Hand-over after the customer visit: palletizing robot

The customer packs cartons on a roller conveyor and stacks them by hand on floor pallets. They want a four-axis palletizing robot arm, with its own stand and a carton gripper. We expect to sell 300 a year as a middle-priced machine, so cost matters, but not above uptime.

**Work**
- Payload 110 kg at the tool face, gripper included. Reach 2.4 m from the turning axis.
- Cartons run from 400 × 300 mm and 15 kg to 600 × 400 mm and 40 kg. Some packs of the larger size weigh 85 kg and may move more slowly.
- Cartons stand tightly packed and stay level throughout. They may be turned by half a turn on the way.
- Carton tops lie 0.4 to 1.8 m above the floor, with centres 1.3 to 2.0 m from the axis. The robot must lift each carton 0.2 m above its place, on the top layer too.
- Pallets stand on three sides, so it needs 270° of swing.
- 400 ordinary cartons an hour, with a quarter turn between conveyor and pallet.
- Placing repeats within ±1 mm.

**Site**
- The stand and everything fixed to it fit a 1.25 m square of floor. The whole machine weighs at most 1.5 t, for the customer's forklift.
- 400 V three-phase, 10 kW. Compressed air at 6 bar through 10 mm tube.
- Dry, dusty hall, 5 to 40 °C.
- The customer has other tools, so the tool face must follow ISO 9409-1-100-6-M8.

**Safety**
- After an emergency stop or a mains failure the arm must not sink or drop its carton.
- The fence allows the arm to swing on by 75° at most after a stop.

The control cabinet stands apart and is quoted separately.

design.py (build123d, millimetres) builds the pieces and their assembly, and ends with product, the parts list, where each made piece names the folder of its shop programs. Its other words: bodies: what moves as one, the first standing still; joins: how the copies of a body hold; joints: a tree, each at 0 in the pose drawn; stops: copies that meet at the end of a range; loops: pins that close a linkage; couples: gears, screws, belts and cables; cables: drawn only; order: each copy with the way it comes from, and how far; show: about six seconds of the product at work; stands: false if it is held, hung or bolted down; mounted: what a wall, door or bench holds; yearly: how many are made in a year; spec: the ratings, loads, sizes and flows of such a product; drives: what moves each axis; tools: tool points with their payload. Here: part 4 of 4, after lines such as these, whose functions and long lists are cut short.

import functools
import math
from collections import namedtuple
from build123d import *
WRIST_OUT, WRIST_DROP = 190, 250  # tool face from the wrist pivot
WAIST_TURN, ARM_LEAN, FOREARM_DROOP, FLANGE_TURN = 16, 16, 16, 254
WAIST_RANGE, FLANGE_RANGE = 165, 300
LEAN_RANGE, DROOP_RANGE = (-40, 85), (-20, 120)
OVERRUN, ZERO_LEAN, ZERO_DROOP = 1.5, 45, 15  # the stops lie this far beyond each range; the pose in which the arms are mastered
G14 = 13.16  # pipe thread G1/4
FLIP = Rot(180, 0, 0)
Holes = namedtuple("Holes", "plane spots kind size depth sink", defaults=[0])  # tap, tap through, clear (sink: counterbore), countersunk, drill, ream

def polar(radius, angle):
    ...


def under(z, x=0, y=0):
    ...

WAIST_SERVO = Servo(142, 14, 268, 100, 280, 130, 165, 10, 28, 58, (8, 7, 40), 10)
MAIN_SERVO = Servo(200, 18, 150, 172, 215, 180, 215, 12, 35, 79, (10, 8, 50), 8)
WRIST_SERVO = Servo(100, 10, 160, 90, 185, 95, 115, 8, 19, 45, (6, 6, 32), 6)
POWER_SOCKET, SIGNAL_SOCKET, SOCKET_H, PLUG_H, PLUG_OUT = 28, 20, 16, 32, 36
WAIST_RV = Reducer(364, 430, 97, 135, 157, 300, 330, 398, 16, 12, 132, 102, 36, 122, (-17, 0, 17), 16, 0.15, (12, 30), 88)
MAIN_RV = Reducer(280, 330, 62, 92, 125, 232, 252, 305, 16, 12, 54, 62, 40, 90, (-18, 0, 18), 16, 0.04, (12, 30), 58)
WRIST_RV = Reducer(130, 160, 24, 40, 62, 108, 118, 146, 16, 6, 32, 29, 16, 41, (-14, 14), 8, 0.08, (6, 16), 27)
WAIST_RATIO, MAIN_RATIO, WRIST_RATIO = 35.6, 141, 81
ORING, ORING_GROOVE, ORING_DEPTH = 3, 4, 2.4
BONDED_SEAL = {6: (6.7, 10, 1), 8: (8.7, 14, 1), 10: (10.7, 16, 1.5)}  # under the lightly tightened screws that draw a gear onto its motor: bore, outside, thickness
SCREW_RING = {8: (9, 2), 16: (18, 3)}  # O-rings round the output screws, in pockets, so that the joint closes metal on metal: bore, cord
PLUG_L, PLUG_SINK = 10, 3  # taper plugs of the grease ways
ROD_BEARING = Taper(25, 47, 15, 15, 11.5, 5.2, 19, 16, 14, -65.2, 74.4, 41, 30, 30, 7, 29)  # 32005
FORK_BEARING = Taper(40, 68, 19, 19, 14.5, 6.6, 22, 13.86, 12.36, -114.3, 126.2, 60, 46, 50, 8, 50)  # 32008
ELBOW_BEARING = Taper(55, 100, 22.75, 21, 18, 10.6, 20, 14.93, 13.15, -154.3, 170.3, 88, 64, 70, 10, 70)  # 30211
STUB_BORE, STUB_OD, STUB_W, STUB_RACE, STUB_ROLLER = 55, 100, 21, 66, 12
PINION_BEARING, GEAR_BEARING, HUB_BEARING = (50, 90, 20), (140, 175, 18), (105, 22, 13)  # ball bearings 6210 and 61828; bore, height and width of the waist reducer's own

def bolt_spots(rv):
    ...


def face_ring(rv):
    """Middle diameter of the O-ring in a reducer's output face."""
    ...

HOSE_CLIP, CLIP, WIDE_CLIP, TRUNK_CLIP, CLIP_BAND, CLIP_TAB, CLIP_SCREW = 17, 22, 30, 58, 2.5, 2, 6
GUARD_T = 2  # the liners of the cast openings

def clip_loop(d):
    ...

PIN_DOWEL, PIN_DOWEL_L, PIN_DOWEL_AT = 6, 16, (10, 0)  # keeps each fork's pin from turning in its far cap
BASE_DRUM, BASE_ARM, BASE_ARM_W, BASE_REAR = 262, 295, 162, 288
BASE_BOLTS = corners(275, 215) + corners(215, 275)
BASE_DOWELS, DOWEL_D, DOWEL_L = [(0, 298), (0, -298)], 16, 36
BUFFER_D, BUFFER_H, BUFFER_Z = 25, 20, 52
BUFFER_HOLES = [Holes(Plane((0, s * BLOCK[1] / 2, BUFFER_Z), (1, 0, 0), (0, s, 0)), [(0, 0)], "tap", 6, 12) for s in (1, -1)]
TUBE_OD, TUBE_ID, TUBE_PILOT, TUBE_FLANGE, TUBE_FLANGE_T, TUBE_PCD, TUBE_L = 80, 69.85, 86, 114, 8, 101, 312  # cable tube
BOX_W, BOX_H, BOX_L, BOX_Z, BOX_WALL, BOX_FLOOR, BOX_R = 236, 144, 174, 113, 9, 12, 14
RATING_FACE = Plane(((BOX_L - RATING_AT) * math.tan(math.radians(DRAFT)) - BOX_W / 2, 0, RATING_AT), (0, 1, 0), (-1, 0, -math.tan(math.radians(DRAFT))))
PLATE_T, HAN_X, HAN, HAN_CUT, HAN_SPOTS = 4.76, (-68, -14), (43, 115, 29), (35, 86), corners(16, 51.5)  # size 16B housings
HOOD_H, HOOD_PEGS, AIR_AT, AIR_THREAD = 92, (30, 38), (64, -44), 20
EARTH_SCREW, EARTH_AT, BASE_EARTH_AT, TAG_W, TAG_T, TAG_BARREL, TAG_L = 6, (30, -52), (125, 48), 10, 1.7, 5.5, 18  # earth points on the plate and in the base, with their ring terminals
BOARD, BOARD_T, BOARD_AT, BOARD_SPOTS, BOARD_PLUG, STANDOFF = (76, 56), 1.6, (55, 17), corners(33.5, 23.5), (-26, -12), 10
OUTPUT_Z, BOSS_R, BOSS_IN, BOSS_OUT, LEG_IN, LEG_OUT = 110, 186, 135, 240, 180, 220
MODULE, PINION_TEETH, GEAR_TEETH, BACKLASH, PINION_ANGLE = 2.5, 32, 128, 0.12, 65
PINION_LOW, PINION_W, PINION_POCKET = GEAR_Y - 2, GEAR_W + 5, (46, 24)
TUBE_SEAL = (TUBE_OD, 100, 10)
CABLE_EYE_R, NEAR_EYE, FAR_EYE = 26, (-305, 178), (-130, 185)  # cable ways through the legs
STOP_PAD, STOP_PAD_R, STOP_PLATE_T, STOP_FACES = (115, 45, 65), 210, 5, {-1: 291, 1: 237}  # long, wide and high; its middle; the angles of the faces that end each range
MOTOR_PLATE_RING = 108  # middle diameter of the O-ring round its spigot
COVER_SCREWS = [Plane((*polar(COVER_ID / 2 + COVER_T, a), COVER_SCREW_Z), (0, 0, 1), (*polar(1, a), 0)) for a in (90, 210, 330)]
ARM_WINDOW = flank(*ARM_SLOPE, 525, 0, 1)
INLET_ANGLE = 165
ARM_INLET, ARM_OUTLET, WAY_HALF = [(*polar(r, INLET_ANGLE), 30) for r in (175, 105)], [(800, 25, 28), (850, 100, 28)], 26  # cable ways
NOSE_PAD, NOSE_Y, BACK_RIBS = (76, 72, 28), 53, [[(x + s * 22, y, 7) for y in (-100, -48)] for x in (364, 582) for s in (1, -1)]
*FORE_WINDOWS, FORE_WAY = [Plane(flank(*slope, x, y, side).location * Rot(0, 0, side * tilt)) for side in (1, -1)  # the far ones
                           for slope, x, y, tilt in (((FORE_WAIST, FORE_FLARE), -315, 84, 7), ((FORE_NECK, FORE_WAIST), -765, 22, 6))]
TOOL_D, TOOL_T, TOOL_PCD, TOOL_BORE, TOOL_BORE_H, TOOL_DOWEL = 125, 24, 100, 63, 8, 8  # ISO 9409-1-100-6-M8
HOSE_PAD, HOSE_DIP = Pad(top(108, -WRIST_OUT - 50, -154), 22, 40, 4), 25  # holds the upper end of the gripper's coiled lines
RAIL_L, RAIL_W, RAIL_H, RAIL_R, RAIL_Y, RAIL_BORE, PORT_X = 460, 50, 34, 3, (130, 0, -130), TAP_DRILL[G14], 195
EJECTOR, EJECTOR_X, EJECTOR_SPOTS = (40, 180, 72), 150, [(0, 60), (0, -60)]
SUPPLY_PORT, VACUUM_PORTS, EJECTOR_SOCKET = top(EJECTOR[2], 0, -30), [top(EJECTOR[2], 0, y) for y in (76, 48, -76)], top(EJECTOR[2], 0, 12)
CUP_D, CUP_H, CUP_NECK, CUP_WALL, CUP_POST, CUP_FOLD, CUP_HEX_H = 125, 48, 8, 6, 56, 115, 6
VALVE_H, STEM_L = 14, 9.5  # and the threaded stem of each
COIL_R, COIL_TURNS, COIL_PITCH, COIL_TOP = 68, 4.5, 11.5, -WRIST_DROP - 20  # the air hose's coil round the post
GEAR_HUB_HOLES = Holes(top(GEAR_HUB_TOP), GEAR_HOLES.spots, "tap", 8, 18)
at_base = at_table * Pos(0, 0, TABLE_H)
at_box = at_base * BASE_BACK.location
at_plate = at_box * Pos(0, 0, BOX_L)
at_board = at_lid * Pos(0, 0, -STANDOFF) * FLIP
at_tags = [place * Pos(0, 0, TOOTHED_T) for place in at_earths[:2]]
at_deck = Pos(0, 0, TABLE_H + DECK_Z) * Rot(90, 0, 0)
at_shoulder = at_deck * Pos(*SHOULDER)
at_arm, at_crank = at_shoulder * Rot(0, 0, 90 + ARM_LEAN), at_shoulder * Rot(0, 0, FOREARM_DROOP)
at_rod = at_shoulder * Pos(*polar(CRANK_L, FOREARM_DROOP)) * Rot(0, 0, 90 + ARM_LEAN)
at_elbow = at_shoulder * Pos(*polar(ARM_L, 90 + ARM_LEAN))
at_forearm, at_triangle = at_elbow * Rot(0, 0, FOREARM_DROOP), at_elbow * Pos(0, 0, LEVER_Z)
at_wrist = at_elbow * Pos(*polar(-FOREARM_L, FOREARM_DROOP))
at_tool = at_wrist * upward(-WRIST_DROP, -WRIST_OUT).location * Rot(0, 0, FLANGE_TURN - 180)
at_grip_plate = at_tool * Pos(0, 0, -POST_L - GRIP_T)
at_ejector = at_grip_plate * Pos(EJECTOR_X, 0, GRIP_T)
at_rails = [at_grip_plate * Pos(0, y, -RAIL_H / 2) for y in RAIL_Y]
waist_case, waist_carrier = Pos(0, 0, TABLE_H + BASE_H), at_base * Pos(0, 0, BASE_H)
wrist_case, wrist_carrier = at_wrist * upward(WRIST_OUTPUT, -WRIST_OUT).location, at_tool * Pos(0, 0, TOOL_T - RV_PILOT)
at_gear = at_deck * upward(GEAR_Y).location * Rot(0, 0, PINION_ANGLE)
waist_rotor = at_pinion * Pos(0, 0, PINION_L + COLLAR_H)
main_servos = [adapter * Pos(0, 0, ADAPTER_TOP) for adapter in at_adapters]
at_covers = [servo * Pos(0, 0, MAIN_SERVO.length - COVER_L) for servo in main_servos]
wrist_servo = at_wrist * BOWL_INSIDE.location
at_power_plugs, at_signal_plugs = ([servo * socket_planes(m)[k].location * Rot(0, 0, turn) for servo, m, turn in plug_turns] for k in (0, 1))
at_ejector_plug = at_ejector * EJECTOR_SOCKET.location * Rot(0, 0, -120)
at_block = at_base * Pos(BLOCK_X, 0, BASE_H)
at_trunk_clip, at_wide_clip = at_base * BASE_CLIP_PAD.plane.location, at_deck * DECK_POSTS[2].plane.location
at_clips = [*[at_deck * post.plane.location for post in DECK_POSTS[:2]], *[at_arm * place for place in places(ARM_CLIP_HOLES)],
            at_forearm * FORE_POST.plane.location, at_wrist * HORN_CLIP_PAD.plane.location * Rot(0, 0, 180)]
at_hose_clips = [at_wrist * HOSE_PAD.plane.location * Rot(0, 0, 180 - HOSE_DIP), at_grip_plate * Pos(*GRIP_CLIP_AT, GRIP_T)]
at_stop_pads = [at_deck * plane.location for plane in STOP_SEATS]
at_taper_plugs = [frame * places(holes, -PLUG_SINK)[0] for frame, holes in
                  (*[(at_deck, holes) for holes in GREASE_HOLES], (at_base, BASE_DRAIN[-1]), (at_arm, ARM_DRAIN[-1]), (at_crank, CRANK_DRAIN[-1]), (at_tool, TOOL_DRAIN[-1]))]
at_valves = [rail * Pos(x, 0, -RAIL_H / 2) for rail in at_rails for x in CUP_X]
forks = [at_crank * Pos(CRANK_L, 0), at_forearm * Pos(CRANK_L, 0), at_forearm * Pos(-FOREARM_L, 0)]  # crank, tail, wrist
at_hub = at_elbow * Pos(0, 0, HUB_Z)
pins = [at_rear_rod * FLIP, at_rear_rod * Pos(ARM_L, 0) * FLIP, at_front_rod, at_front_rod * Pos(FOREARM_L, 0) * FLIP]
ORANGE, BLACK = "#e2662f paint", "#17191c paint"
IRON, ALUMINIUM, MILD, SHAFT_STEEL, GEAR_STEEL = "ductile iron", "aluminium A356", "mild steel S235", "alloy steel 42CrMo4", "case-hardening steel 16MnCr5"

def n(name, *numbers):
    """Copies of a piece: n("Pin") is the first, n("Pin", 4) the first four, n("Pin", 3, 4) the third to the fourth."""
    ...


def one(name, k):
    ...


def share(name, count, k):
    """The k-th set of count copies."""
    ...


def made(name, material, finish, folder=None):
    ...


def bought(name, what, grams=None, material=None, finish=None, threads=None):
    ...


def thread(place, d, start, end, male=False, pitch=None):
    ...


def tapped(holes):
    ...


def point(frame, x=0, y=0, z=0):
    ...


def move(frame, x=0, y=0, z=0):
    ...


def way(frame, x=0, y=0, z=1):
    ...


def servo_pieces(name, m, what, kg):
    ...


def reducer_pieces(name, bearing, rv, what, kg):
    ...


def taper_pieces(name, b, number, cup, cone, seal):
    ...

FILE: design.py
def lip_seal(name, shaft, od, w, grams, rubber="NBR"):
    return bought(name, f"{rubber} radial lip seal with garter spring, shaft {shaft}, housing {od}, width {w}", grams, f"rubber {rubber}", "black rubber")


def oring(name, seat):
    return bought(name, f"ORING {seat - 2 * ORING_DEPTH:g}x{ORING}", material="rubber NBR", finish="black rubber")


def face_oring(name, d):
    return bought(name, f"ORING {d - ORING:g}x{ORING}", material="rubber NBR", finish="black rubber")


def screw_ring(name, m):
    return bought(name, "ORING {}x{}".format(*SCREW_RING[m]), material="rubber NBR", finish="black rubber")


def ball_bearing(name, number, sizes, grams):
    return bought(name, "open deep-groove ball bearing {}, {} x {} x {}".format(number, *sizes), grams, "bearing steel 100Cr6", "ground steel")


def bonded_seal(name, m, grams):
    return bought(name, "bonded seal M{}, {} x {} x {}, nitrile, 400 bar".format(m, *BONDED_SEAL[m]), grams, MILD, "zinc steel")


SERVO_1 = "AC servo motor 5.5 kW, 400 V, 17.5 N m at 3000 rpm, 4000 rpm at most, 142 frame, with thermal protector, 24 V brake 32 N m and 23-bit absolute encoder"
SERVO_23 = "AC servo motor 4.5 kW, 400 V, 28.6 N m at 1500 rpm, 3000 rpm at most, 200 frame, with thermal protector, 24 V brake 55 N m and 23-bit absolute encoder"
SERVO_4 = "AC servo motor 1.5 kW, 400 V, 4.8 N m at 3000 rpm, 6000 rpm at most, 100 frame, with thermal protector, 24 V brake 8 N m and 23-bit absolute encoder"
DIAMOND_PIN = "straight diamond locating pin {} x {}, shank m6, head g6, hardened and ground"
RV_1, RV_23, RV_4 = "hollow cycloidal reducer 320C, 35.6:1, 3136 N m, with output seal", "cycloidal reducer 320E, 141:1, 3136 N m, with input gear and output seal", "cycloidal reducer 42N, 81:1, 412 N m, tilting moment 1660 N m, with input gear and output seal"
POWER_SET, SIGNAL_SET = "heavy-duty connector 16B, latched, modular insert 12 x 40 A + 12 x 10 A + PE, 690 V", "heavy-duty connector 16B, latched, 40 pins, 10 A"
STUB_BEARING = f"cylindrical roller bearing NU211 C5, {STUB_BORE} x {STUB_OD} x {STUB_W}"
UNION = "bulkhead push-in union M20 x 1, 10 mm tube, with nut, 10 bar"
CUP = f"bellows suction cup {CUP_D} mm, 1.5 folds, silicone, G1/4 male, 415 N"
# Screws on the reducers and stops are of class 12.9. Those on the pivots are 8.8, and the draw screws of the motors' gears are tightened to half of that class's load.
# All on what moves are set with threadlocker; the joins list only their threads
SCREWS = {"Stop block screw": "M12x40", "Tube screw": "M5x16", "Box screw": "M8x25", "Plate screw": "M6x12", "Connector screw": "M4x8", "Board screw": "M3x6", "Waist carrier screw": "M16x70",
          "Waist case screw": "M12x60", "Gear screw": "M8x25", "Stop pin screw": "M10x35", "Stop pad screw": "M8x20", "Anchor screw": "M12x35", "Pinion screw": "M10x75", "Waist servo screw": "M10x55", "Main input screw": "M8x90",
          "Output screw": "M16x150", "Crank output screw": "M16x130", "Adapter screw": "M12x80", "Main servo screw": "M12x35", "Stub screw": "M8x16", "Elbow screw": "M10x20", "Ring screw": "M10x30", "Fork screw": "M8x20", "Triangle screw": "M12x40",
          "Retainer screw": "M10x25", "Wrist input screw": "M6x50", "Wrist case screw": "M6x30", "Wrist servo screw": "M8x25", "Flange screw": "M8x25", "Post screw": "M8x22",
          "Rail screw": "M6x45", "Ejector screw": "M5x20", "Clip screw": "M6x12", "Earth stud": "M6x16", "Earth screw": "M6x10"}
HERE = Location()

pieces = {
    **{key: value for name in ("Table foot", "Table rail", "Table sill", "Table leg", "Table beam", "Table top") for key, value in made(name, MILD, BLACK).items()},
    **made("Base", IRON, BLACK), **made("Stop block", "steel C45", "blackened steel"), **made("Stop pin", SHAFT_STEEL, "blackened steel"), **made("Cable tube", "steel C45", "blackened steel"),
    **made("Connector box", ALUMINIUM, BLACK), **made("Connector plate", MILD, BLACK), **made("Battery board", "FR4", "green plastic"), **made("Rating plate", "aluminium 5052-H32", "aluminium"),
    **made("Turntable", IRON, ORANGE), **made("Levelling anchor", IRON, ORANGE), **made("Centre gear", SHAFT_STEEL, "steel"), **made("Waist pinion", SHAFT_STEEL, "steel"), **made("Waist motor plate", "steel C45", ORANGE),
    **made("Motor adapter", "cast iron", ORANGE), **made("Motor cover", "steel DC01", "#39444f paint"), **made("Lower arm", ALUMINIUM, ORANGE), **made("Arm cover", "steel DC01", BLACK),
    **made("Crank stub", SHAFT_STEEL, "blackened steel"), **made("Crank", IRON, ORANGE), **made("Drive rod", IRON, ORANGE), **made("Forearm", ALUMINIUM, ORANGE), **made("Forearm cover", "steel DC01", BLACK),
    **made("Elbow shaft", SHAFT_STEEL, "blackened steel"), **made("Elbow cap", "steel C45", BLACK), **made("Elbow ring", "steel C45", BLACK), **made("Fork pin", SHAFT_STEEL, "blackened steel"),
    **made("Fork cap", "steel C45", BLACK), **made("Crank cap", "steel C45", "zinc steel"),
    **made("Triangle", IRON, ORANGE), **made("Triangle cap", "steel C45", "blackened steel"), **made("Rear rod", IRON, ORANGE), **made("Front rod", IRON, ORANGE),
    **made("Rod pin", SHAFT_STEEL, "blackened steel"), **made("Rod spacer", "steel C45", "blackened steel"), **made("Retainer", "steel C45", "blackened steel"),
    **made("Wrist housing", ALUMINIUM, ORANGE), **made("Tool flange", "steel C45", "blackened steel"),
    **made("Gripper post", "aluminium 6061-T6", "aluminium"), **made("Gripper plate", "aluminium 6061-T6", "aluminium"), **made("Vacuum rail", "aluminium 6063-T6", "aluminium"),
    **made("Rod cone spacer", "steel C45", "blackened steel"), **made("Fork cone spacer", "steel C45", "blackened steel"), **made("Battery lid", MILD, BLACK),
    **made("Elbow cone spacer", "steel C45", "blackened steel"), **made("Pinion plug", "steel C45", "blackened steel"),
    **servo_pieces("Waist", WAIST_SERVO, SERVO_1, 20), **servo_pieces("Main", MAIN_SERVO, SERVO_23, 25), **servo_pieces("Wrist", WRIST_SERVO, SERVO_4, 5.6),
    **reducer_pieces("Waist", "Waist main bearing", WAIST_RV, RV_1, 76), **reducer_pieces("Main", "Main bearing", MAIN_RV, RV_23, 44), **reducer_pieces("Wrist", "Wrist main bearing", WRIST_RV, RV_4, 6.3),
    **bought("Waist input hub", RV_1, 4500, "steel C45", "ground steel", tapped(GEAR_HUB_HOLES)), **bought("Waist input bearing", RV_1, 340, "bearing steel 100Cr6", "ground steel"),
    **ball_bearing("Gear bearing", 61828, GEAR_BEARING, 850), **ball_bearing("Pinion bearing", 6210, PINION_BEARING, 460),
    **bought("Main input gear", RV_23, 1200, GEAR_STEEL, "ground steel"), **bought("Wrist input gear", RV_4, 230, GEAR_STEEL, "ground steel"),
    **{key: value for name, m in (("Waist", WAIST_SERVO), ("Main", MAIN_SERVO), ("Wrist", WRIST_SERVO)) for key, value in bought(f"{name} key", "parallel key DIN6885 A {} x {} x {}, steel C45".format(*m.key), material="steel C45", finish="steel").items()},
    **taper_pieces("Elbow", ELBOW_BEARING, 30211, 231, 469, 70), **taper_pieces("Fork", FORK_BEARING, 32008, 89, 181, 28), **taper_pieces("Rod", ROD_BEARING, 32005, 36, 74, 16),
    **bought("Stub bearing inner ring", STUB_BEARING, 170, "bearing steel 100Cr6", "ground steel"), **bought("Stub bearing outer ring", STUB_BEARING, 490, "bearing steel 100Cr6", "ground steel"),
    **bought("Elbow shim", "shim ring DIN988 55 x 68 x 1", 10, "spring steel", "steel"), **bought("Fork shim", "shim ring DIN988 40 x 50 x 1", 6, "spring steel", "steel"),
    **lip_seal("Tube seal", *TUBE_SEAL, 60), **lip_seal("Stub seal", 70, 100, 10, 70),
    **lip_seal("Input seal", 50, 68, 8, 28, "FKM"), **lip_seal("Wrist input seal", 30, 47, 7, 16, "FKM"),  # their lips run at 7 to 9 m/s, beside the servos' warm flanges
    **oring("Tube O-ring", TUBE_PILOT), **oring("Waist O-ring", WAIST_RV.case), **oring("Main O-ring", MAIN_RV.case), **oring("Wrist O-ring", WRIST_RV.case),
    **face_oring("Waist output O-ring", face_ring(WAIST_RV)), **face_oring("Main output O-ring", face_ring(MAIN_RV)), **face_oring("Wrist output O-ring", face_ring(WRIST_RV)), **face_oring("Motor plate O-ring", MOTOR_PLATE_RING),
    **oring("Plug O-ring", PINION_POCKET[0]), **screw_ring("Carrier screw O-ring", WAIST_RV.bolt), **screw_ring("Flange screw O-ring", WRIST_RV.bolt),
    **bonded_seal("Pinion screw seal", 10, 1), **bonded_seal("Main screw seal", 8, 0.5), **bonded_seal("Wrist screw seal", 6, 0.3),
    **bought("Carrier washer", "hardened plain washer DIN6916, 300 HV, 17 x 30 x 4", 15, "steel C45", "blackened steel"),
    **bought("Earth tag", "bare ring terminal 6 mm2, M6", 2, "copper", "tin"), **bought("Toothed washer", "toothed lock washer DIN6798 A 6.4", 0.4, "spring steel", "zinc steel"), **bought("Earth nut", "ISO4032 M6"), **bought("Base nut", "ISO4032 M20", finish="blackened steel"),
    **{name: {"bought": f"ISO4762 {size}", "finish": "blackened steel"} for name, size in SCREWS.items()},
    **bought("Cover screw", "ISO7380 M5x10", finish="blackened steel"), **bought("Motor cover screw", "ISO7380 M4x6"), **bought("Lid screw", "ISO7380 M4x10"), **bought("Rating plate screw", "ISO7380 M4x10"), **bought("Gripper plate screw", "ISO10642 M10x30", finish="blackened steel"),
    **bought("Base bolt", "ISO4017 M20x80", finish="blackened steel"), **bought("Base washer", "ISO7089 M20"),
    **bought("Base dowel", f"ISO2338 {DOWEL_D}x{DOWEL_L}"), **bought("Anchor dowel", f"ISO2338 {DOWEL_D}x{DOWEL_L}"), **bought("Tool dowel", f"ISO2338 {TOOL_DOWEL}x20"), **bought("Pin dowel", f"ISO2338 {PIN_DOWEL}x{PIN_DOWEL_L}"),
    **bought("Output dowel", DIAMOND_PIN.format(*MAIN_RV.dowel), 21, "bearing steel 100Cr6", "ground steel"), **bought("Wrist dowel", DIAMOND_PIN.format(*WRIST_RV.dowel), 3, "bearing steel 100Cr6", "ground steel"),
    **bought("Taper plug", "taper plug DIN906 R1/4, steel, hexagon socket 7, with sealing coat", 8, MILD, "zinc steel", [thread(HERE, G14, 0, -PLUG_L, True)]),
    **{key: value for name in ("Grease plug", "Rail plug") for key, value in bought(name, "screw plug DIN908 G1/4, steel, hexagon socket 6, with captive seal", 16, MILD, "zinc steel", [thread(HERE, G14, 0, -12, True)]).items()},
    **bought("Power connector", POWER_SET, 260, "aluminium A380", "grey paint"), **bought("Power hood", POWER_SET, 380, "aluminium A380", "grey paint"),
    **bought("Signal connector", SIGNAL_SET, 240, "aluminium A380", "grey paint"), **bought("Signal hood", SIGNAL_SET, 360, "aluminium A380", "grey paint"),
    **bought("Power plug", "keyed right-angle motor plug, 9 pins, 46 A, 500 V", 130, "aluminium A380", "#1d2228 paint", [thread(HERE, POWER_SOCKET, 3, SOCKET_H, pitch=1.5)]),
    **bought("Signal plug", "keyed right-angle signal plug, 10 pins, 3 A", 60, "aluminium A380", "#1d2228 paint", [thread(HERE, SIGNAL_SOCKET, 3, SOCKET_H, pitch=1.5)]),
    **bought("Air inlet", UNION, 48, "brass", "nickel", [thread(HERE, AIR_THREAD, 0, -20, True, 1)]), **bought("Air inlet nut", UNION, 9, "brass", "nickel", [thread(HERE, AIR_THREAD, 0, -6, pitch=1)]),
    **bought("Stop buffer", f"polyurethane stop buffer {BUFFER_D} x {BUFFER_H} on a steel plate with an M6 stud", 22, "TPU", "black rubber", [thread(HERE, 6, 0, -10, True)]),
    **bought("Stop pad", "polyurethane block buffer 90 Shore A, {} x {} x {}, on a steel plate with two sunk holes for M8".format(*STOP_PAD), 540, "TPU", "black rubber"),
    **bought("Nose pad", "polyurethane buffer strip 90 Shore A, {1} x {2}, cut to {0}".format(*NOSE_PAD), 185, "TPU", "black rubber"),
    **{key: value for name in ("Inlet guard", "Outlet guard", "Forearm guard") for key, value in bought(name, f"rubber edge strip {GUARD_T} thick, cut to length", 11, "rubber NBR", "black rubber").items()},
    **{key: value for name, d in (("Hose clip", HOSE_CLIP), ("Cable clip", CLIP), ("Wide cable clip", WIDE_CLIP), ("Trunk clip", TRUNK_CLIP)) for key, value in bought(name, f"rubber-lined harness clip, loop {d} mm, for an M6 screw", round(0.8 * d), MILD, "zinc steel").items()},
    **bought("Standoff", "male-female hexagon standoff M3 x 10 + 4, brass", 2, "brass", "brass", [thread(HERE, 3, 0, -4, True), thread(HERE, 3, STANDOFF, STANDOFF - 6)]),
    **bought("Rail fitting", "push-in pneumatic fitting G1/4, 10 mm tube, straight, 10 bar", 29, "brass", "nickel", [thread(HERE, G14, 0, -7, True)]),

    **bought("Cup fitting", CUP, 65, "aluminium 6061-T6", "aluminium", [thread(HERE, G14, 0, STEM_L, True)]), **bought("Suction cup", CUP, 150, "silicone rubber", "translucent white"),
    **bought("Flow valve", "vacuum flow check valve G1/4 male-female, shuts at 11 l/min, bypass 0.7 mm", 20, "brass", "nickel", [thread(HERE, G14, 0, STEM_L, True), thread(HERE, G14, -VALVE_H, STEM_L + 1.5 - VALVE_H)]),
    **bought("Ejector", "multistage vacuum ejector 600 l/min, 100 l/min at 0.6 bar of vacuum, with normally open supply valve and blow-off valve 24 V 2 W, non-return valve and vacuum switch", 780, "aluminium 6061-T6", "grey plastic",
             tapped(Holes(under(0), EJECTOR_SPOTS, "tap", 5, 12)) + [thread(EJECTOR_SOCKET.location, SIGNAL_SOCKET, 3, SOCKET_H, True, 1.5)]),
}


def servo_fixed(name, k=1):
    return [f"{name} {part}-{k}" for part in ("servo frame", "stator", "rotor front bearing", "rotor rear bearing", "brake", "encoder")]


def rv_output(name, bearing, k=1):
    return one(f"{name} reducer carrier", k) + share(bearing, 2, k) + share(f"{name} cycloid disc", 2, k) + share(f"{name} crankshaft", 3, k)


def in_eye(name, k):
    return share(f"{name} cup", 2, k) + share(f"{name} seal", 2, k)


def fork_caps(k):
    return (n("Crank cap") + n("Fork cap", 5))[2 * k - 2:2 * k]


def in_fork(k):
    return one("Fork pin", k) + one("Pin dowel", k) + one("Fork cone spacer", k) + fork_caps(k) + share("Fork screw", 12, k) + share("Fork cone", 2, k) + one("Fork shim", k)


def on_lever(k):
    return [f"{name}-{k}" for name in ("Rod pin", "Rod spacer", "Rod cone spacer", "Retainer", "Retainer screw")] + share("Rod cone", 2, k)


def main_rotor(k):
    return [f"Main {part}-{k}" for part in ("rotor", "key", "input gear", "screw seal", "input screw")]


OUTPUT_SCREWS = [n(name, len(bolt_spots(MAIN_RV))) for name in ("Output screw", "Crank output screw")]
bodies = {
    "frame": n("Base"),
    "turntable": [*n("Turntable"), *n("Waist reducer case"), *n("Waist O-ring"), *n("Waist case screw", 16), *n("Tube seal"), *n("Stop pin"), *n("Stop pin screw"), *n("Stop pad", 4), *n("Stop pad screw", 8),
                  *n("Levelling anchor"), *n("Anchor dowel", 2), *n("Anchor screw", 4), *n("Waist motor plate"), *n("Motor plate O-ring"), *servo_fixed("Waist"),
                  *n("Waist servo screw", 4), *n("Main reducer case", 2), *n("Main O-ring", 2), *n("Motor adapter", 2), *n("Adapter screw", 32), *servo_fixed("Main"), *servo_fixed("Main", 2), *n("Main servo screw", 8),
                  *n("Motor cover", 2), *n("Motor cover screw", 6), *n("Grease plug", 4), *n("Taper plug", 3), *n("Input seal", 3), *n("Power plug", 3), *n("Signal plug", 3), *on_lever(1),
                  *n("Cable clip", 2), *n("Wide cable clip"), *n("Clip screw", 2), *one("Clip screw", 7)],
    "centre gear": [*n("Centre gear"), *n("Waist input hub"), *n("Gear screw", 6), *n("Gear bearing")],
    "waist rotor": [*n("Waist rotor"), *n("Waist key"), *n("Waist pinion"), *n("Pinion bearing"), *n("Pinion plug"), *n("Plug O-ring"), *n("Pinion screw seal"), *n("Pinion screw")],
    "shoulder rotor": main_rotor(1), "crank rotor": main_rotor(2),
    "lower arm": [*n("Lower arm"), *rv_output("Main", "Main bearing"), *one("Main output O-ring", 1), *OUTPUT_SCREWS[0], *one("Output dowel", 2), *one("Taper plug", 5), *n("Arm cover"), *n("Cover screw", 4), *n("Cable clip", 3, 4), *n("Clip screw", 3, 4),
                  *n("Crank stub"), *n("Stub screw", 4), *n("Stub bearing inner ring"), *in_eye("Elbow", 1), *n("Inlet guard"), *n("Outlet guard")],
    "crank": [*n("Crank"), *rv_output("Main", "Main bearing", 2), *one("Main output O-ring", 2), *OUTPUT_SCREWS[1], *one("Output dowel", 3), *one("Taper plug", 6), *n("Stub bearing outer ring"), *n("Stub seal"), *in_fork(1)],
    "drive rod": [*n("Drive rod"), *n("Nose pad", 2), *in_eye("Fork", 1), *in_eye("Fork", 2)],
    "forearm": [*n("Forearm"), *n("Forearm cover", 3), *n("Cover screw", 5, 10), *n("Elbow shaft"), *n("Elbow cap"), *n("Elbow ring"), *n("Elbow screw", 6), *n("Ring screw", 6), *n("Elbow cone", 2), *n("Elbow cone spacer"), *n("Elbow shim"), *in_fork(2), *in_fork(3),
                *share("Fork cone", 2, 4), *one("Fork cone spacer", 4), *n("Triangle cap"), *n("Triangle screw"), *n("Forearm guard"), *one("Cable clip", 5), *one("Clip screw", 5)],
    "triangle": [*n("Triangle"), *in_eye("Fork", 4), *on_lever(2), *on_lever(3)],
    "rear rod": [*n("Rear rod"), *in_eye("Rod", 1), *in_eye("Rod", 2)],
    "front rod": [*n("Front rod"), *in_eye("Rod", 3), *in_eye("Rod", 4)],
    "wrist": [*n("Wrist housing"), *in_eye("Fork", 3), *on_lever(4), *n("Wrist input seal"), *n("Wrist reducer case"), *n("Wrist O-ring"), *n("Wrist case screw", WRIST_RV.count), *servo_fixed("Wrist"), *n("Wrist servo screw", 4),
              *one("Power plug", 4), *one("Signal plug", 4), *n("Grease plug", 5, 6), *one("Cable clip", 6), *one("Clip screw", 6), *one("Hose clip", 1), *one("Clip screw", 9)],
    "wrist rotor": [*n("Wrist rotor"), *n("Wrist key"), *n("Wrist input gear"), *n("Wrist screw seal"), *n("Wrist input screw")],
    "tool": [*n("Tool flange"), *rv_output("Wrist", "Wrist main bearing"), *n("Wrist output O-ring"), *n("Flange screw O-ring", 6), *n("Flange screw", 6), *n("Wrist dowel"), *one("Taper plug", 7), *n("Tool dowel"),
             *one("Hose clip", 2), *one("Clip screw", 10), *n("Flow valve", len(at_valves)), *n("Gripper post"), *n("Post screw", 6), *n("Gripper plate"), *n("Gripper plate screw", 4), *n("Vacuum rail", 3),
             *n("Rail screw", 12), *n("Rail plug", 6), *n("Rail fitting", 3), *n("Cup fitting", len(at_valves)), *n("Suction cup", len(at_valves)), *n("Ejector"), *n("Ejector screw", 2), *one("Signal plug", 5)],
}
NEAR, FAR, ABOVE, BELOW = [0, -1, 0], [0, 1, 0], [0, 0, 1], [0, 0, -1]


def hinge(name, on, moves, frame, axis, **more):
    return {"name": name, "type": "hinge", "on": on, "moves": moves, "at": point(frame), "axis": axis, **more}


# The controller holds the angle between the arms within 25 to 155 degrees, so the crank reaches -20 only with the arm leaning 45 or less, and 120 only at 55 or more;
# the free pivots swing as far as the three loops take them, not all round; each range stands here by itself
joints = [
    hinge("waist", "frame", "turntable", waist_case, ABOVE, range=[-WAIST_RANGE - WAIST_TURN, WAIST_RANGE - WAIST_TURN]),
    hinge("shoulder", "turntable", "lower arm", at_shoulder, NEAR, range=[a - ARM_LEAN for a in LEAN_RANGE], after={"crank": 6}),
    hinge("crank", "turntable", "crank", at_shoulder, NEAR, range=[a - FOREARM_DROOP for a in DROOP_RANGE], after={"shoulder": 34}),
    hinge("elbow", "lower arm", "forearm", at_elbow, NEAR), hinge("crank pin", "crank", "drive rod", forks[0], NEAR),
    hinge("triangle", "forearm", "triangle", at_hub, NEAR), hinge("anchor pin", "turntable", "rear rod", pins[0], NEAR),
    hinge("wrist", "forearm", "wrist", at_wrist, NEAR), hinge("front pin", "triangle", "front rod", pins[2], NEAR),
    hinge("flange", "wrist", "tool", wrist_case, ABOVE, range=[-FLANGE_RANGE - FLANGE_TURN, FLANGE_RANGE - FLANGE_TURN]),
    hinge("centre gear", "turntable", "centre gear", at_gear, ABOVE), hinge("waist rotor", "turntable", "waist rotor", waist_rotor, ABOVE),
    hinge("shoulder rotor", "turntable", "shoulder rotor", main_servos[0], NEAR), hinge("crank rotor", "turntable", "crank rotor", main_servos[1], NEAR),
    hinge("wrist rotor", "wrist", "wrist rotor", wrist_servo, ABOVE),
]
loops = [{"between": ["drive rod", "forearm"], "at": point(forks[1]), "axis": NEAR}, {"between": ["rear rod", "triangle"], "at": point(pins[1]), "axis": NEAR},
         {"between": ["front rod", "wrist"], "at": point(pins[3]), "axis": NEAR}]
stops = [{"joint": joint, "at": limit + sense * OVERRUN - pose, "between": [link, f"Stop pad-{first + k}"]}
         for joint, link, limits, pose, first in (("shoulder", "Lower arm-1", LEAN_RANGE, ARM_LEAN, 1), ("crank", "Crank-1", DROOP_RANGE, FOREARM_DROOP, 3)) for k, (limit, sense) in enumerate(zip(limits, (-1, 1)))]
couples = [{"follows": "centre gear", "drive": "waist", "ratio": -WAIST_RATIO, "between": ["Waist input hub-1", "Waist reducer carrier-1"], "unit": True},
           {"follows": "waist rotor", "drive": "centre gear", "ratio": -GEAR_TEETH / PINION_TEETH, "between": ["Waist pinion-1", "Centre gear-1"]},
           {"follows": "shoulder rotor", "drive": "shoulder", "ratio": MAIN_RATIO, "between": ["Main input gear-1", "Main crankshaft-1"], "unit": True},
           {"follows": "crank rotor", "drive": "crank", "ratio": MAIN_RATIO, "between": ["Main input gear-2", "Main crankshaft-4"], "unit": True},
           {"follows": "wrist rotor", "drive": "flange", "ratio": WRIST_RATIO, "between": ["Wrist input gear-1", "Wrist crankshaft-1"], "unit": True}]
# Torques are the servo's, times the ratio, times 0.8, and no more than the reducer bears.
# The loops take the forearm's moment to the crank and the wrist's to the turntable: with 110 kg the shoulder holds 2510 N m at most and the crank 1350, and each brake three times that.
# Loaded and at full speed the waist holds 4.6 kJ (1440 kg m2, of which 340 are gears and rotor): its servo stops it within 45 degrees, and its brake alone within 58.
drives = [{"joint": "waist", "by": ["Waist stator-1", "Waist rotor-1"], "rated": 1990, "peak": 5900, "speed": 145, "brake": True},
          {"joint": "shoulder", "by": ["Main stator-1", "Main rotor-1"], "rated": 3100, "peak": 7800, "speed": 110, "brake": True},
          {"joint": "crank", "by": ["Main stator-2", "Main rotor-2"], "rated": 3100, "peak": 7800, "speed": 120, "brake": True},
          {"joint": "flange", "by": ["Wrist stator-1", "Wrist rotor-1"], "rated": 310, "peak": 920, "speed": 400, "brake": True}]

# The table is MAG-welded with 4 mm fillets.
SILL_RAILS, TOP_RAILS = n("Table rail", 2), n("Table rail", 3, 6)
welds = [*[(rail, sill) for rail in SILL_RAILS for sill in n("Table sill", 2)], *zip(TOP_RAILS, TOP_RAILS[1:] + TOP_RAILS[:1]),
         *[(f"Table {part}-{k + 1}", SILL_RAILS[k // 2]) for part in ("foot", "leg") for k in range(4)], *[(f"Table leg-{k + 1}", TOP_RAILS[k // 2 * 2]) for k in range(4)],
         *[(beam, rail) for beam in n("Table beam", 2) for rail in TOP_RAILS[::2]], *[("Table top-1", member) for member in TOP_RAILS + n("Table beam", 2)]]
EYES = [("Elbow", 1, "Lower arm"), ("Fork", 1, "Drive rod"), ("Fork", 2, "Drive rod"), ("Fork", 3, "Wrist housing"), ("Fork", 4, "Triangle"),
        ("Rod", 1, "Rear rod"), ("Rod", 2, "Rear rod"), ("Rod", 3, "Front rod"), ("Rod", 4, "Front rod")]
presses = [*[(copy, f"{link}-1") for name, k, link in EYES for copy in in_eye(name, k)], *[(dowel, "Table top-1") for dowel in n("Base dowel", 2)], ("Tool dowel-1", "Tool flange-1"), *zip(n("Pin dowel", 3), n("Fork pin", 3)),
           *[(dowel, "Base-1") for dowel in n("Base dowel", 3, 4)], *[(dowel, "Turntable-1") for dowel in n("Anchor dowel", 2)], *zip(n("Output dowel", 3), ("Base-1", "Lower arm-1", "Crank-1")), ("Wrist dowel-1", "Tool flange-1"), ("Gear bearing-1", "Centre gear-1"), ("Pinion bearing-1", "Waist pinion-1"),
           ("Tube seal-1", "Turntable-1"), ("Input seal-1", "Waist motor plate-1"), ("Input seal-2", "Motor adapter-1"), ("Input seal-3", "Motor adapter-2"), ("Wrist input seal-1", "Wrist housing-1"),
           ("Stub bearing inner ring-1", "Crank stub-1"), ("Stub bearing outer ring-1", "Crank-1"), ("Stub seal-1", "Crank-1"), *[(cone, "Elbow shaft-1") for cone in n("Elbow cone", 2) + share("Fork cone", 2, 4)],
           *[(cone, f"Fork pin-{k}") for k in range(1, 4) for cone in share("Fork cone", 2, k)], *[(cone, f"Rod pin-{k}") for k in range(1, 5) for cone in share("Rod cone", 2, k)]]
glued = [*[(f"{name} guard-1", "Lower arm-1") for name in ("Inlet", "Outlet")], *[(pad, "Drive rod-1") for pad in n("Nose pad", 2)], ("Forearm guard-1", "Forearm-1")]
joins = [[*pair, "weld"] for pair in welds] + [[*pair, "press"] for pair in presses] + [[*pair, "glue"] for pair in glued]


def put(copies, start=None, travel=None, **more):
    return {"put": [copies] if isinstance(copies, str) else copies, **({"from": start, "travel": travel} if start else {}), **more}


def singly(copies, start, travel):
    return [put(copy, start, travel) for copy in copies]


def group(name, *steps):
    return {"group": name, "steps": list(steps)}


def back(direction):
    return [-v for v in direction]


def way_out(frame, outline, sense=1):
    """Along a cast cable way."""
    (x0, y0, _), (x1, y1, _) = outline[::sense]
    return way(frame, *Vector(x1 - x0, y1 - y0).normalized())


def bearing_steps(name, k, first_side=NEAR):
    """Cup, greased cone and seal go into each side of an eye, and a spacer between the cones."""
    first, second = ([put(f"{name} {part}-{2 * k - 1 + j}", start, 80) for part in ("cup", "cone", "seal")] for j, start in enumerate((first_side, back(first_side))))
    return [*first, put(f"{name} cone spacer-{k}", back(first_side), 120), *second]


def fork_steps(k):
    near, far = ([put(cap, start, 60), put(share("Fork screw", 6, j), start, 40)] for cap, j, start in zip(fork_caps(k), (2 * k - 1, 2 * k), (NEAR, FAR)))
    return [*near, put(f"Fork pin-{k}", FAR, 180), put(f"Pin dowel-{k}", FAR, 50), put(f"Fork shim-{k}", FAR, 70), *far]


def pin_steps_in(k, head):
    return [put(f"Rod pin-{k}", head, 120), put(f"Retainer-{k}", path=[[35 * v for v in back(head)], [0, 0, 400]]), put(f"Retainer screw-{k}", back(head), 40)]


def plug_step(k):
    return put(f"Taper plug-{k}", way(at_taper_plugs[k - 1]), 30)


def main_drive_steps(k, out):
    servo = main_servos[k - 1]
    return [group(f"reducer {k + 1}", put(one("Main reducer case", k) + rv_output("Main", "Main bearing", k)), put(f"Main O-ring-{k}", in_place="opened"), put(f"Main output O-ring-{k}", back(out), 10)),
            put(f"@reducer {k + 1}", out, 160), put(OUTPUT_SCREWS[k - 1], out, 180),
            group(f"adapter {k + 1}", put(f"Motor adapter-{k}"), put(f"Input seal-{k + 1}", out, 30), put(share("Grease plug", 2, k), out, 30)),
            put(f"@adapter {k + 1}", out, 80), put(share("Adapter screw", 16, k), out, 100),
            group(f"servo {k + 1}", put(servo_fixed("Main", k) + one("Main rotor", k)), put(f"Main key-{k}", way(servo, 1, 0, 0), 20), put(f"Main input gear-{k}", back(out), 100),
                  put(f"Main screw seal-{k}", back(out), 30), put(f"Main input screw-{k}", back(out), 120)),
            put(f"@servo {k + 1}", out, 200), put(share("Main servo screw", 4, k), out, 240), put(f"Motor cover-{k}", out, 90),
            *[put(screw, way(at_covers[k - 1] * plane.location), 20) for screw, plane in zip(share("Motor cover screw", 3, k), COVER_SCREWS)]]


def cover_steps(name, frame, planes, count, first):
    return [step for k, plane in enumerate(planes) for step in (put(f"{name}-{k + 1}", way(frame * plane.location), 20), put(n("Cover screw", first + count * k, first + count * (k + 1) - 1), way(frame * plane.location), 20))]


REARWARD = way(at_box)
order = [
    put("Table rail-1"), *singly(["Table sill-1", "Table sill-2", "Table rail-2"], ABOVE, 120), put(n("Table foot", 4), BELOW, 30), put(n("Table leg", 4), ABOVE, 30),
    *singly(TOP_RAILS, ABOVE, 120), put(n("Table beam", 2), ABOVE, 120), put("Table top-1", ABOVE, 30), put(n("Base dowel", 2), ABOVE, 40),
    group("waist",
          put("Turntable-1"), put("Tube seal-1", BELOW, 160), *map(plug_step, (1, 2, 3)), put([*n("Cable clip", 2), "Wide cable clip-1"], ABOVE, 520), put(["Clip screw-1", "Clip screw-2", "Clip screw-7"], ABOVE, 520),
          put("Stop pin-1", BELOW, 80), put("Stop pin screw-1", ABOVE, 620),
          *[step for k, pad in enumerate(at_stop_pads, 1) for step in (put(f"Stop pad-{k}", way(pad), 30), put(share("Stop pad screw", 2, k), way(pad), 90))],
          put(n("Anchor dowel", 2), FAR, 30), put("Levelling anchor-1", FAR, 40), put(n("Anchor screw", 4), FAR, 60),
          group("reducer 1", put(n("Waist reducer case") + rv_output("Waist", "Waist main bearing") + n("Waist input hub") + n("Waist input bearing")), put("Waist O-ring-1", in_place="opened"), put("Waist output O-ring-1", BELOW, 10),
                group("centre gear", put("Centre gear-1"), put("Gear bearing-1", ABOVE, 30)), put("@centre gear", ABOVE, 30), put(n("Gear screw", 6), ABOVE, 70)),
          put("@reducer 1", BELOW, 140), put(n("Waist case screw", 16), BELOW, 140),
          group("base", put("Base-1"), put([*n("Base dowel", 3, 4), "Output dowel-1"], ABOVE, 30), put(n("Carrier screw O-ring", 9), ABOVE, 20), put("Taper plug-4", way(at_taper_plugs[3]), 130),
                put("Stop block-1", ABOVE, 30), put(n("Stop block screw", 4), ABOVE, 100), *[put(f"Stop buffer-{k + 1}", way(at_block * holes.plane.location), 30) for k, holes in enumerate(BUFFER_HOLES)],
                put("Trunk clip-1", BELOW, 160), put("Clip screw-8", BELOW, 160), put("Toothed washer-2", BELOW, 160), put("Earth tag-2", BELOW, 160), put("Earth screw-1", BELOW, 170)),
          put("@base", BELOW, 100), put(n("Carrier washer", 9), BELOW, 160), put(n("Waist carrier screw", 9), BELOW, 230),
          group("tube", put("Cable tube-1"), put("Tube O-ring-1", in_place="opened")), put("@tube", BELOW, 480), put(n("Tube screw", 4), BELOW, 170)),
    put("@waist", ABOVE, 40),
    *[put(f"Base {part}-{k + 1}", path=[[0, 0, lift], move(at_base, *((x, 0) if abs(x) > abs(y) else (0, y)))]) for k, (x, y) in enumerate(BASE_BOLTS) for part, lift in (("washer", 5), ("bolt", 90))],
    put(n("Base washer", 9, 16), BELOW, 30), put(n("Base nut", 8), BELOW, 30),
    group("servo 1", put(servo_fixed("Waist") + n("Waist rotor")), put("Waist key-1", way(waist_rotor, 1, 0, 0), 20),
          group("motor plate", put("Waist motor plate-1"), put("Input seal-1", BELOW, 30), put("Motor plate O-ring-1", BELOW, 20)), put("@motor plate", BELOW, 80),
          group("pinion", put("Waist pinion-1"), put("Pinion bearing-1", ABOVE, 100)), put("@pinion", BELOW, 80),
          group("pinion plug", put("Pinion plug-1"), put("Plug O-ring-1", in_place="opened")), put("@pinion plug", BELOW, 40), put("Pinion screw seal-1", BELOW, 30), put("Pinion screw-1", BELOW, 100)),
    put("@servo 1", ABOVE, 140), put(n("Waist servo screw", 4), ABOVE, 300),
    group("arm", put("Lower arm-1"), put("Output dowel-2", NEAR, 30), *bearing_steps("Elbow", 1), plug_step(5),
          *[put(f"{name} guard-1", way_out(at_arm, outline, sense), 60) for name, outline, sense in (("Inlet", ARM_INLET, -1), ("Outlet", ARM_OUTLET, 1))],
          put("Crank stub-1", FAR, 30), put(n("Stub screw", 4), FAR, 50),
          put("Stub bearing inner ring-1", FAR, 40), group("crank", put("Crank-1"), put("Output dowel-3", FAR, 30), plug_step(6), put("Stub bearing outer ring-1", NEAR, 60), put("Stub seal-1", NEAR, 30)), put("@crank", FAR, 200)),
    put("@arm", way(at_arm, 1, 0, 0), 420), *main_drive_steps(1, NEAR), *main_drive_steps(2, FAR),
    group("forearm", put("Forearm-1"), put("Forearm guard-1", FAR, 30)),
    put("@forearm", way(at_arm, 1, 0, 0), 220), put("Elbow cap-1", NEAR, 80), put(n("Elbow screw", 6), NEAR, 40),
    group("elbow shaft", put("Elbow shaft-1"), put("Elbow shim-1", NEAR, 170)), put("@elbow shaft", FAR, 230), put("Elbow ring-1", FAR, 170), put(n("Ring screw", 6), FAR, 50),
    group("drive rod", put("Drive rod-1"), put(n("Nose pad", 2), way(at_rod, 0, 1, 0), 20), *bearing_steps("Fork", 1), *bearing_steps("Fork", 2)), put("@drive rod", way(at_crank, 1, 0, 0), 160), *fork_steps(1), *fork_steps(2),
    group("wrist", put("Wrist housing-1"), *bearing_steps("Fork", 3), put("Wrist input seal-1", ABOVE, 160), put("Grease plug-5", NEAR, 30), put("Grease plug-6", FAR, 70),
          group("reducer 4", put(n("Wrist reducer case") + rv_output("Wrist", "Wrist main bearing")), put("Wrist O-ring-1", in_place="opened"), put("Wrist output O-ring-1", BELOW, 10)), put("@reducer 4", BELOW, 50), put(n("Wrist case screw", WRIST_RV.count), BELOW, 60),
          group("servo 4", put(servo_fixed("Wrist") + n("Wrist rotor")), put("Wrist key-1", way(wrist_servo, 1, 0, 0), 20), put("Wrist input gear-1", BELOW, 60), put("Wrist screw seal-1", BELOW, 20), put("Wrist input screw-1", BELOW, 70)),
          put("@servo 4", ABOVE, 240), put(n("Wrist servo screw", 4), ABOVE, 200),
          group("flange", put("Tool flange-1"), put("Wrist dowel-1", ABOVE, 20), put(n("Flange screw O-ring", 6), ABOVE, 20), plug_step(7), put("Tool dowel-1", BELOW, 30)), put("@flange", BELOW, 20), put(n("Flange screw", 6), BELOW, 50)),
    put("@wrist", way(at_forearm, -1, 0, 0), 160), *fork_steps(3),
    group("front rod", put("Front rod-1"), *bearing_steps("Rod", 3), *bearing_steps("Rod", 4, FAR), put("Rod spacer-3", FAR, 30), put("Rod spacer-4", NEAR, 30)),
    group("triangle", put("Triangle-1"), *bearing_steps("Fork", 4), put("@front rod", NEAR, 30), *pin_steps_in(3, NEAR)),
    put("@triangle", FAR, 130), put("Triangle cap-1", FAR, 30), put("Triangle screw-1", FAR, 60), *pin_steps_in(4, FAR),
    group("rear rod", put("Rear rod-1"), *bearing_steps("Rod", 1, FAR), *bearing_steps("Rod", 2, FAR), put(n("Rod spacer", 2), NEAR, 30)),
    put("@rear rod", FAR, 60), *pin_steps_in(1, FAR), *pin_steps_in(2, FAR),
    put("Connector box-1", REARWARD, 50), put(n("Box screw", 4), REARWARD, 200), *[put(copies, way(at_box * RATING_FACE.location), 20) for copies in (n("Rating plate"), n("Rating plate screw", 4))],
    group("connector plate", put("Connector plate-1"), *[put([f"{name} connector-1", f"{name} hood-1"], REARWARD, 30) for name in ("Power", "Signal")], put(n("Connector screw", 8), REARWARD, 130), put("Air inlet-1", REARWARD, 40), put("Air inlet nut-1", back(REARWARD), 30),
          put("Toothed washer-1", back(REARWARD), 20), put("Earth tag-1", back(REARWARD), 20), put("Earth stud-1", back(REARWARD), 30), put("Toothed washer-3", REARWARD, 20), put("Earth nut-1", REARWARD, 20)),
    put("@connector plate", REARWARD, 50), put(n("Plate screw", 4), REARWARD, 40),
    group("battery", put("Battery lid-1"), put(n("Standoff", 4), back(REARWARD), 20), put("Battery board-1", back(REARWARD), 20), put(n("Board screw", 4), back(REARWARD), 20)),
    put("@battery", REARWARD, 160), put(n("Lid screw", 4), REARWARD, 30),
    *[put([f"Power plug-{k + 1}", f"Signal plug-{k + 1}"], way(place), 30) for k, place in enumerate(at_power_plugs)],
    # The wrist's harness is drawn in as a finished loom, and its clips go on from outside, or through the arm's window.
    put("Cable clip-4", path=[move(at_arm, z=20), move(at_arm, -100, -1), move(at_arm, z=160)]), put("Cable clip-3", NEAR, 180), put(n("Clip screw", 3, 4), NEAR, 180),
    put("Cable clip-5", FAR, 30), put("Clip screw-5", FAR, 30), put("Cable clip-6", path=[move(at_wrist, z=12), move(at_wrist, -160)]), put("Hose clip-1", NEAR, 30), put(["Clip screw-6", "Clip screw-9"], NEAR, 200),
    *cover_steps("Arm cover", at_arm, [ARM_WINDOW], 4, 1), *cover_steps("Forearm cover", at_forearm, FORE_WINDOWS, 2, 5),
    put("Gripper post-1", BELOW, 30), put(n("Post screw", 6), BELOW, 100),
    group("gripper", put("Gripper plate-1"), put("Ejector-1", ABOVE, 20), put(n("Ejector screw", 2), BELOW, 30), put("Signal plug-5", ABOVE, 30), put("Hose clip-2", ABOVE, 30), put("Clip screw-10", ABOVE, 30)),
    put("@gripper", BELOW, 40), put(n("Gripper plate screw", 4), BELOW, 40), put(n("Vacuum rail", 3), BELOW, 20), put(n("Rail screw", 12), BELOW, 60),
    *[put(n("Rail plug", 6)[k::2], way(at_tool, sense, 0, 0), 20) for k, sense in enumerate((1, -1))], put(n("Rail fitting", 3), ABOVE, 20),
    put(n("Flow valve", len(at_valves)), BELOW, 20), *[put([f"Cup fitting-{k + 1}", f"Suction cup-{k + 1}"], BELOW, 20) for k in range(len(at_valves))],
]


def gate(body, frame, x, y, z, angle, swing=0):
    """A place that cables pass, heading at an angle in the link's side plane, swung toward the near side."""
    return body, frame * Pos(x, y, z) * Rot(0, swing, 0) * Rot(0, 0, angle)


def clipped(body, frame, clip, d, angle, swing=0):
    return gate(body, frame, *(frame.inverse() * clip * Pos(*clip_loop(d))).position, angle, swing)


def round_tool(body, radius, angle, y, dip):
    x, z = polar(radius, -angle)
    return gate(body, at_wrist, x - WRIST_OUT, y, z, 180 + dip, angle - 90)


def lane(gates, *offsets):
    """A cable's points through gates, beside its neighbours."""
    return [[body, point(place, 0, *map(sum, zip((0, 0), *offsets))), way(place, 1, 0, 0)] for body, place in gates]


def terminal(body, place, sense):
    """The end of a cable that leaves a place along its z (1), or enters it (-1)."""
    return [[body, point(place), way(place, 0, 0, sense)]]


def plugged(body, plug):
    return terminal(body, plug * Pos(PLUG_OUT, 0, PLUG_H) * Rot(0, 90, 0), -1)


def contact(connector, y, sense=1):
    return terminal("frame", at_plate * Pos(HAN_X[connector], y, PLATE_T - 14) * FLIP, sense)


def tagged(k):
    return terminal("frame", at_tags[k] * Pos(TAG_L, 0, TAG_BARREL / 2) * Rot(0, 90, 0), 1)


def vacuum_hose(port, rail):
    """A half circle from a port of the ejector, and down into a rail."""
    start, fitting = at_ejector * port.offset(6).location, rail * Pos(PORT_X, 0, RAIL_H / 2 + 20)
    end = Pos(0, 0, start.position.Z - fitting.position.Z) * fitting
    span = end.position - start.position
    crown = ["tool", point(Pos(start.position + span / 2), z=span.length / 2), point(Pos(span.normalized()))]
    return terminal("tool", start, 1), [crown], terminal("tool", end, -1), terminal("tool", fitting, -1)


def cable(d, *runs, finish="black rubber"):
    return {"d": d, "finish": finish, "through": [spot for run in runs for spot in run]}


base_side = at_base * Rot(90, 0, 0)
trunk = [gate("frame", base_side, BASE_REAR + 16, BOX_Z, 0, 180), clipped("frame", base_side, at_trunk_clip, TRUNK_CLIP, 180), gate("frame", base_side, 78, 66, 0, 180),
         gate("frame", base_side, 0, 144, 0, 90), gate("frame", base_side, 0, 180, 0, 90), gate("turntable", at_deck, 0, 114, 0, 90)]
near_run = [gate("turntable", at_deck, -42, 177.5, 56, 180, 50), clipped("turntable", at_deck, at_clips[1], CLIP, 180, 32), gate("turntable", at_deck, -200, 178, 156, 180), gate("turntable", at_deck, -255, 178, 154, 180),
            *[gate("turntable", at_deck, *NEAR_EYE, z, 180, 90) for z in (LEG_IN + 24, LEG_OUT + 2)]]
far_run = [gate("turntable", at_deck, -40, 182.5, -63, 180, -48), clipped("turntable", at_deck, at_wide_clip, WIDE_CLIP, 180, -48), *[gate("turntable", at_deck, *FAR_EYE, -z, 180, -90) for z in (LEG_IN + 6, LEG_OUT + 2)]]
shoulder_rise, crank_rise = [gate("turntable", at_deck, -302, 235, 296, 105, 90)], [gate("turntable", at_deck, -212, 240, -298, 148, -10)]
waist_rise = [gate("turntable", at_deck, -60, 190, -292, 165, -180), gate("turntable", at_deck, 40, 250, -292, 130, -180)]
arm_run = [gate("turntable", at_deck, -76, 177.5, 1, 180), clipped("turntable", at_deck, at_clips[0], CLIP, 180), gate("turntable", at_deck, -312, 156, 2, 180), gate("turntable", at_deck, -362, 205, 4, 90),
           gate("lower arm", at_arm, *polar(135, INLET_ANGLE), 8, -25), gate("lower arm", at_arm, 20, -55, 20, 0), gate("lower arm", at_arm, 190, 65, 20, 0), gate("lower arm", at_arm, 330, 0, -14, 0, 12), *[clipped("lower arm", at_arm, clip, CLIP, 0) for clip in at_clips[2:4]],
           gate("lower arm", at_arm, 628, 42, -20, 0, -12), gate("lower arm", at_arm, 738, -42, 10, 0), gate("lower arm", at_arm, 806, 26, 0, 60), gate("lower arm", at_arm, 845, 88, 0, 52),
           *[gate("forearm", at_forearm, *spot) for spot in ((-128, -20, 0, 108), (-258, 108, 20, 180), (-400, 36, 14, 200, -4), (-540, 52, 12, 178), (-672, 8, 4, 180, -8), (-768, 18, -58, 182, -52))],
           clipped("forearm", at_forearm, at_clips[4], CLIP, 180), gate("wrist", at_wrist, -12, -26, -119, 174), clipped("wrist", at_wrist, at_clips[5], CLIP, 180)]
# The gripper's hose and valve lead are bonded side by side and heat-set to a coil, which lies round the post between two clips: from one end of the flange's range to the other it
# opens from 4.6 turns to 3, and from 132 to 206 across, above the plate and inside the ejector
COIL_END = FLANGE_TURN + 5 * 360
coil = [round_tool("wrist" if k < 2 * COIL_TURNS else "tool", COIL_R, COIL_END - 360 * COIL_TURNS + 90 * k, COIL_TOP - COIL_PITCH * k / 4, 1.5) for k in range(round(4 * COIL_TURNS) + 1)]
tool_run = [round_tool("wrist", 128, 160, 20, 52), round_tool("wrist", 138, 200, -105, 52), clipped("wrist", at_wrist, at_hose_clips[0], HOSE_CLIP, 180 + HOSE_DIP, 180),
            round_tool("wrist", 102, 305, -218, 22), round_tool("wrist", 80, 368, -256, 16), *coil, ("tool", at_hose_clips[1] * Pos(*clip_loop(HOSE_CLIP)) * Rot(-90, 0, 0))]
EARTH = "#a9c023 plastic"  # green and yellow
NEAR_LANE, FAR_LANE, ARM_LANE = (-3, 16), (-7, -12), (15, 3)  # three bundles side by side in the trunk
POWER, ENCODER, UPPER, LOWER = (0, 3.5), (0, -7), (-7, 0), (7, 0)
WRIST_POWER, WRIST_ENCODER, AIR, VALVE, TWIN_AIR, TWIN_VALVE = (-5, 0), (0, 7.5), (5, 0), (0, -7.5), (0, 3.5), (0, -5)

# Supply, all from the controller's cabinet, which is left out:
#   400 V three-phase, 10 kVA, behind a 25 A breaker; from one servo amplifier an axis, which trips on overcurrent and on its motor's thermal protector, through the power connector (40 A contacts)
#     and a screened 4 x 4 + 2 x 1 mm2 cable each to the waist, shoulder and crank motors (16 A rated, 45 A peak), and a screened 4 x 1.5 + 2 x 0.75 mm2 cable to the wrist motor (4.7 A, 14 A peak).
#   Earth from the power connector: a core and the screen of each motor's cable to its frame, and a 6 mm2 wire each to the connector plate and to the base, on bare metal.
#   24 V, 1.2 A for each brake, fused at 2 A on the brake relay board, on the pair in its motor's cable.
#   5 V, 0.2 A and RS-485 for each encoder, from its amplifier, through the signal connector and a screened 4 x 2 x 0.2 mm2 cable, whose fourth pair takes the motor's
#     thermal protector to that amplifier's trip input. Of the signal connector's 40 pins, each axis takes 6 and one for its screen, the battery 2 and the gripper 5.
#   3.6 V, 0.2 mA for the encoders' turn counters, from the battery board with its fuse and diode, by a lead to the signal connector and on in the encoder cables.
#   24 V, 0.2 A for the ejector's two valves and vacuum switch, from two outputs and to one input of the controller, through the signal connector; without power it keeps sucking.
#   Air at 6 bar from the inlet to the ejector; vacuum from there to the three rails.
#   The stop buttons are on the cabinet and the pendant. The controller brakes all axes along their path, and no harder than it takes to stop the waist within 45 degrees, so that the
#     gripper keeps its load; after 1.2 s the contactors cut the 400 V and the brakes' 24 V, and the springs hold all four axes (stop category 1).
cables = [
    *[cable(d, contact(connector, y), lane(trunk, bundle, pair, core), lane(run, pair, core), plugged("turntable", plugs[k]))
      for k, (y, bundle, pair, run) in enumerate(((-28, FAR_LANE, LOWER, far_run + waist_rise), (-10, NEAR_LANE, (0, 0), near_run + shoulder_rise), (8, FAR_LANE, UPPER, far_run + crank_rise)))
      for d, connector, core, plugs in ((14, 0, POWER, at_power_plugs), (7, 1, ENCODER, at_signal_plugs))],
    cable(9, contact(0, 26), lane(trunk, ARM_LANE, WRIST_POWER), lane(arm_run, WRIST_POWER), lane([gate("wrist", at_wrist, -250, 116, -20, 180, 90)]), plugged("wrist", at_power_plugs[3])),
    cable(7, contact(1, -19), lane(trunk, ARM_LANE, WRIST_ENCODER), lane(arm_run, WRIST_ENCODER), lane([gate("wrist", at_wrist, -278, 96, -10, 180, 90)]), plugged("wrist", at_signal_plugs[3])),
    cable(7, contact(1, -1), lane(trunk, ARM_LANE, VALVE), lane(arm_run, VALVE), lane(tool_run, TWIN_VALVE), plugged("tool", at_ejector_plug)),
    cable(10, terminal("frame", at_plate * Pos(*AIR_AT, -16) * FLIP, 1), lane(trunk, ARM_LANE, AIR), lane(arm_run, AIR), lane(tool_run, TWIN_AIR),
          [["tool", point(at_grip_plate, 126, -66, 138), way(at_grip_plate, 0.52, 0.85, 0)]], terminal("tool", at_ejector * SUPPLY_PORT.offset(6).location, -1)),
    *[cable(10, *vacuum_hose(port, rail)) for port, rail in zip(VACUUM_PORTS, at_rails)],
    cable(4, terminal("frame", at_board * Pos(*BOARD_PLUG, BOARD_T), 1), [["frame", point(at_plate, *spot), way(at_plate, *heading)] for spot, heading in (((80, 44, -70), (0, 0, -1)), ((48, 48, -110), (-1, 0, 0)), ((8, 46, -70), (-0.3, 0, 1)))], contact(1, 28, -1)),  # long enough to lift the lid out
    cable(4, tagged(0), [["frame", point(at_plate, -20, -52, -22), way(at_plate, -1, 0, -1.5)], ["frame", point(at_plate, -48, -46, -42), way(at_plate, -1, 0.3, 0)]], contact(0, -37, -1), finish=EARTH),
    cable(4, tagged(1), lane([gate("frame", base_side, BASE_REAR + 16, BOX_Z + 20, BASE_EARTH_AT[1], 0)]), contact(0, 37, -1), finish=EARTH),
]

product = {
    "name": "Four-axis palletizing robot on its table",
    "yearly": 300,
    "pieces": pieces, "bodies": bodies, "joins": joins, "joints": joints, "stops": stops, "loops": loops, "couples": couples, "drives": drives,
    "tools": [{"on": "Tool flange-1", "at": point(at_tool), "payload_kg": 110}],
    "cables": cables, "order": order,
    "show": [{"move": {"waist": 90, "shoulder": -12, "crank": -8, "flange": -180}, "seconds": 1.2}, {"move": {"shoulder": 36, "crank": 42}, "seconds": 1}, {"move": {"shoulder": -20, "crank": -6}, "seconds": 1},
             {"move": {"waist": -80, "flange": 40}, "seconds": 1.5}, {"move": {"shoulder": 46, "crank": 40}, "seconds": 1}, {"move": {"waist": 0, "shoulder": 0, "crank": 0, "flange": 0}, "seconds": 1.3}],
    "stands": False, "mounted": n("Table foot", 4),
    "spec": {"volts": 400, "watts": 10000, "mates": [["Tool flange-1", f"PCD {TOOL_PCD}"]], "grams": 1280000},
}
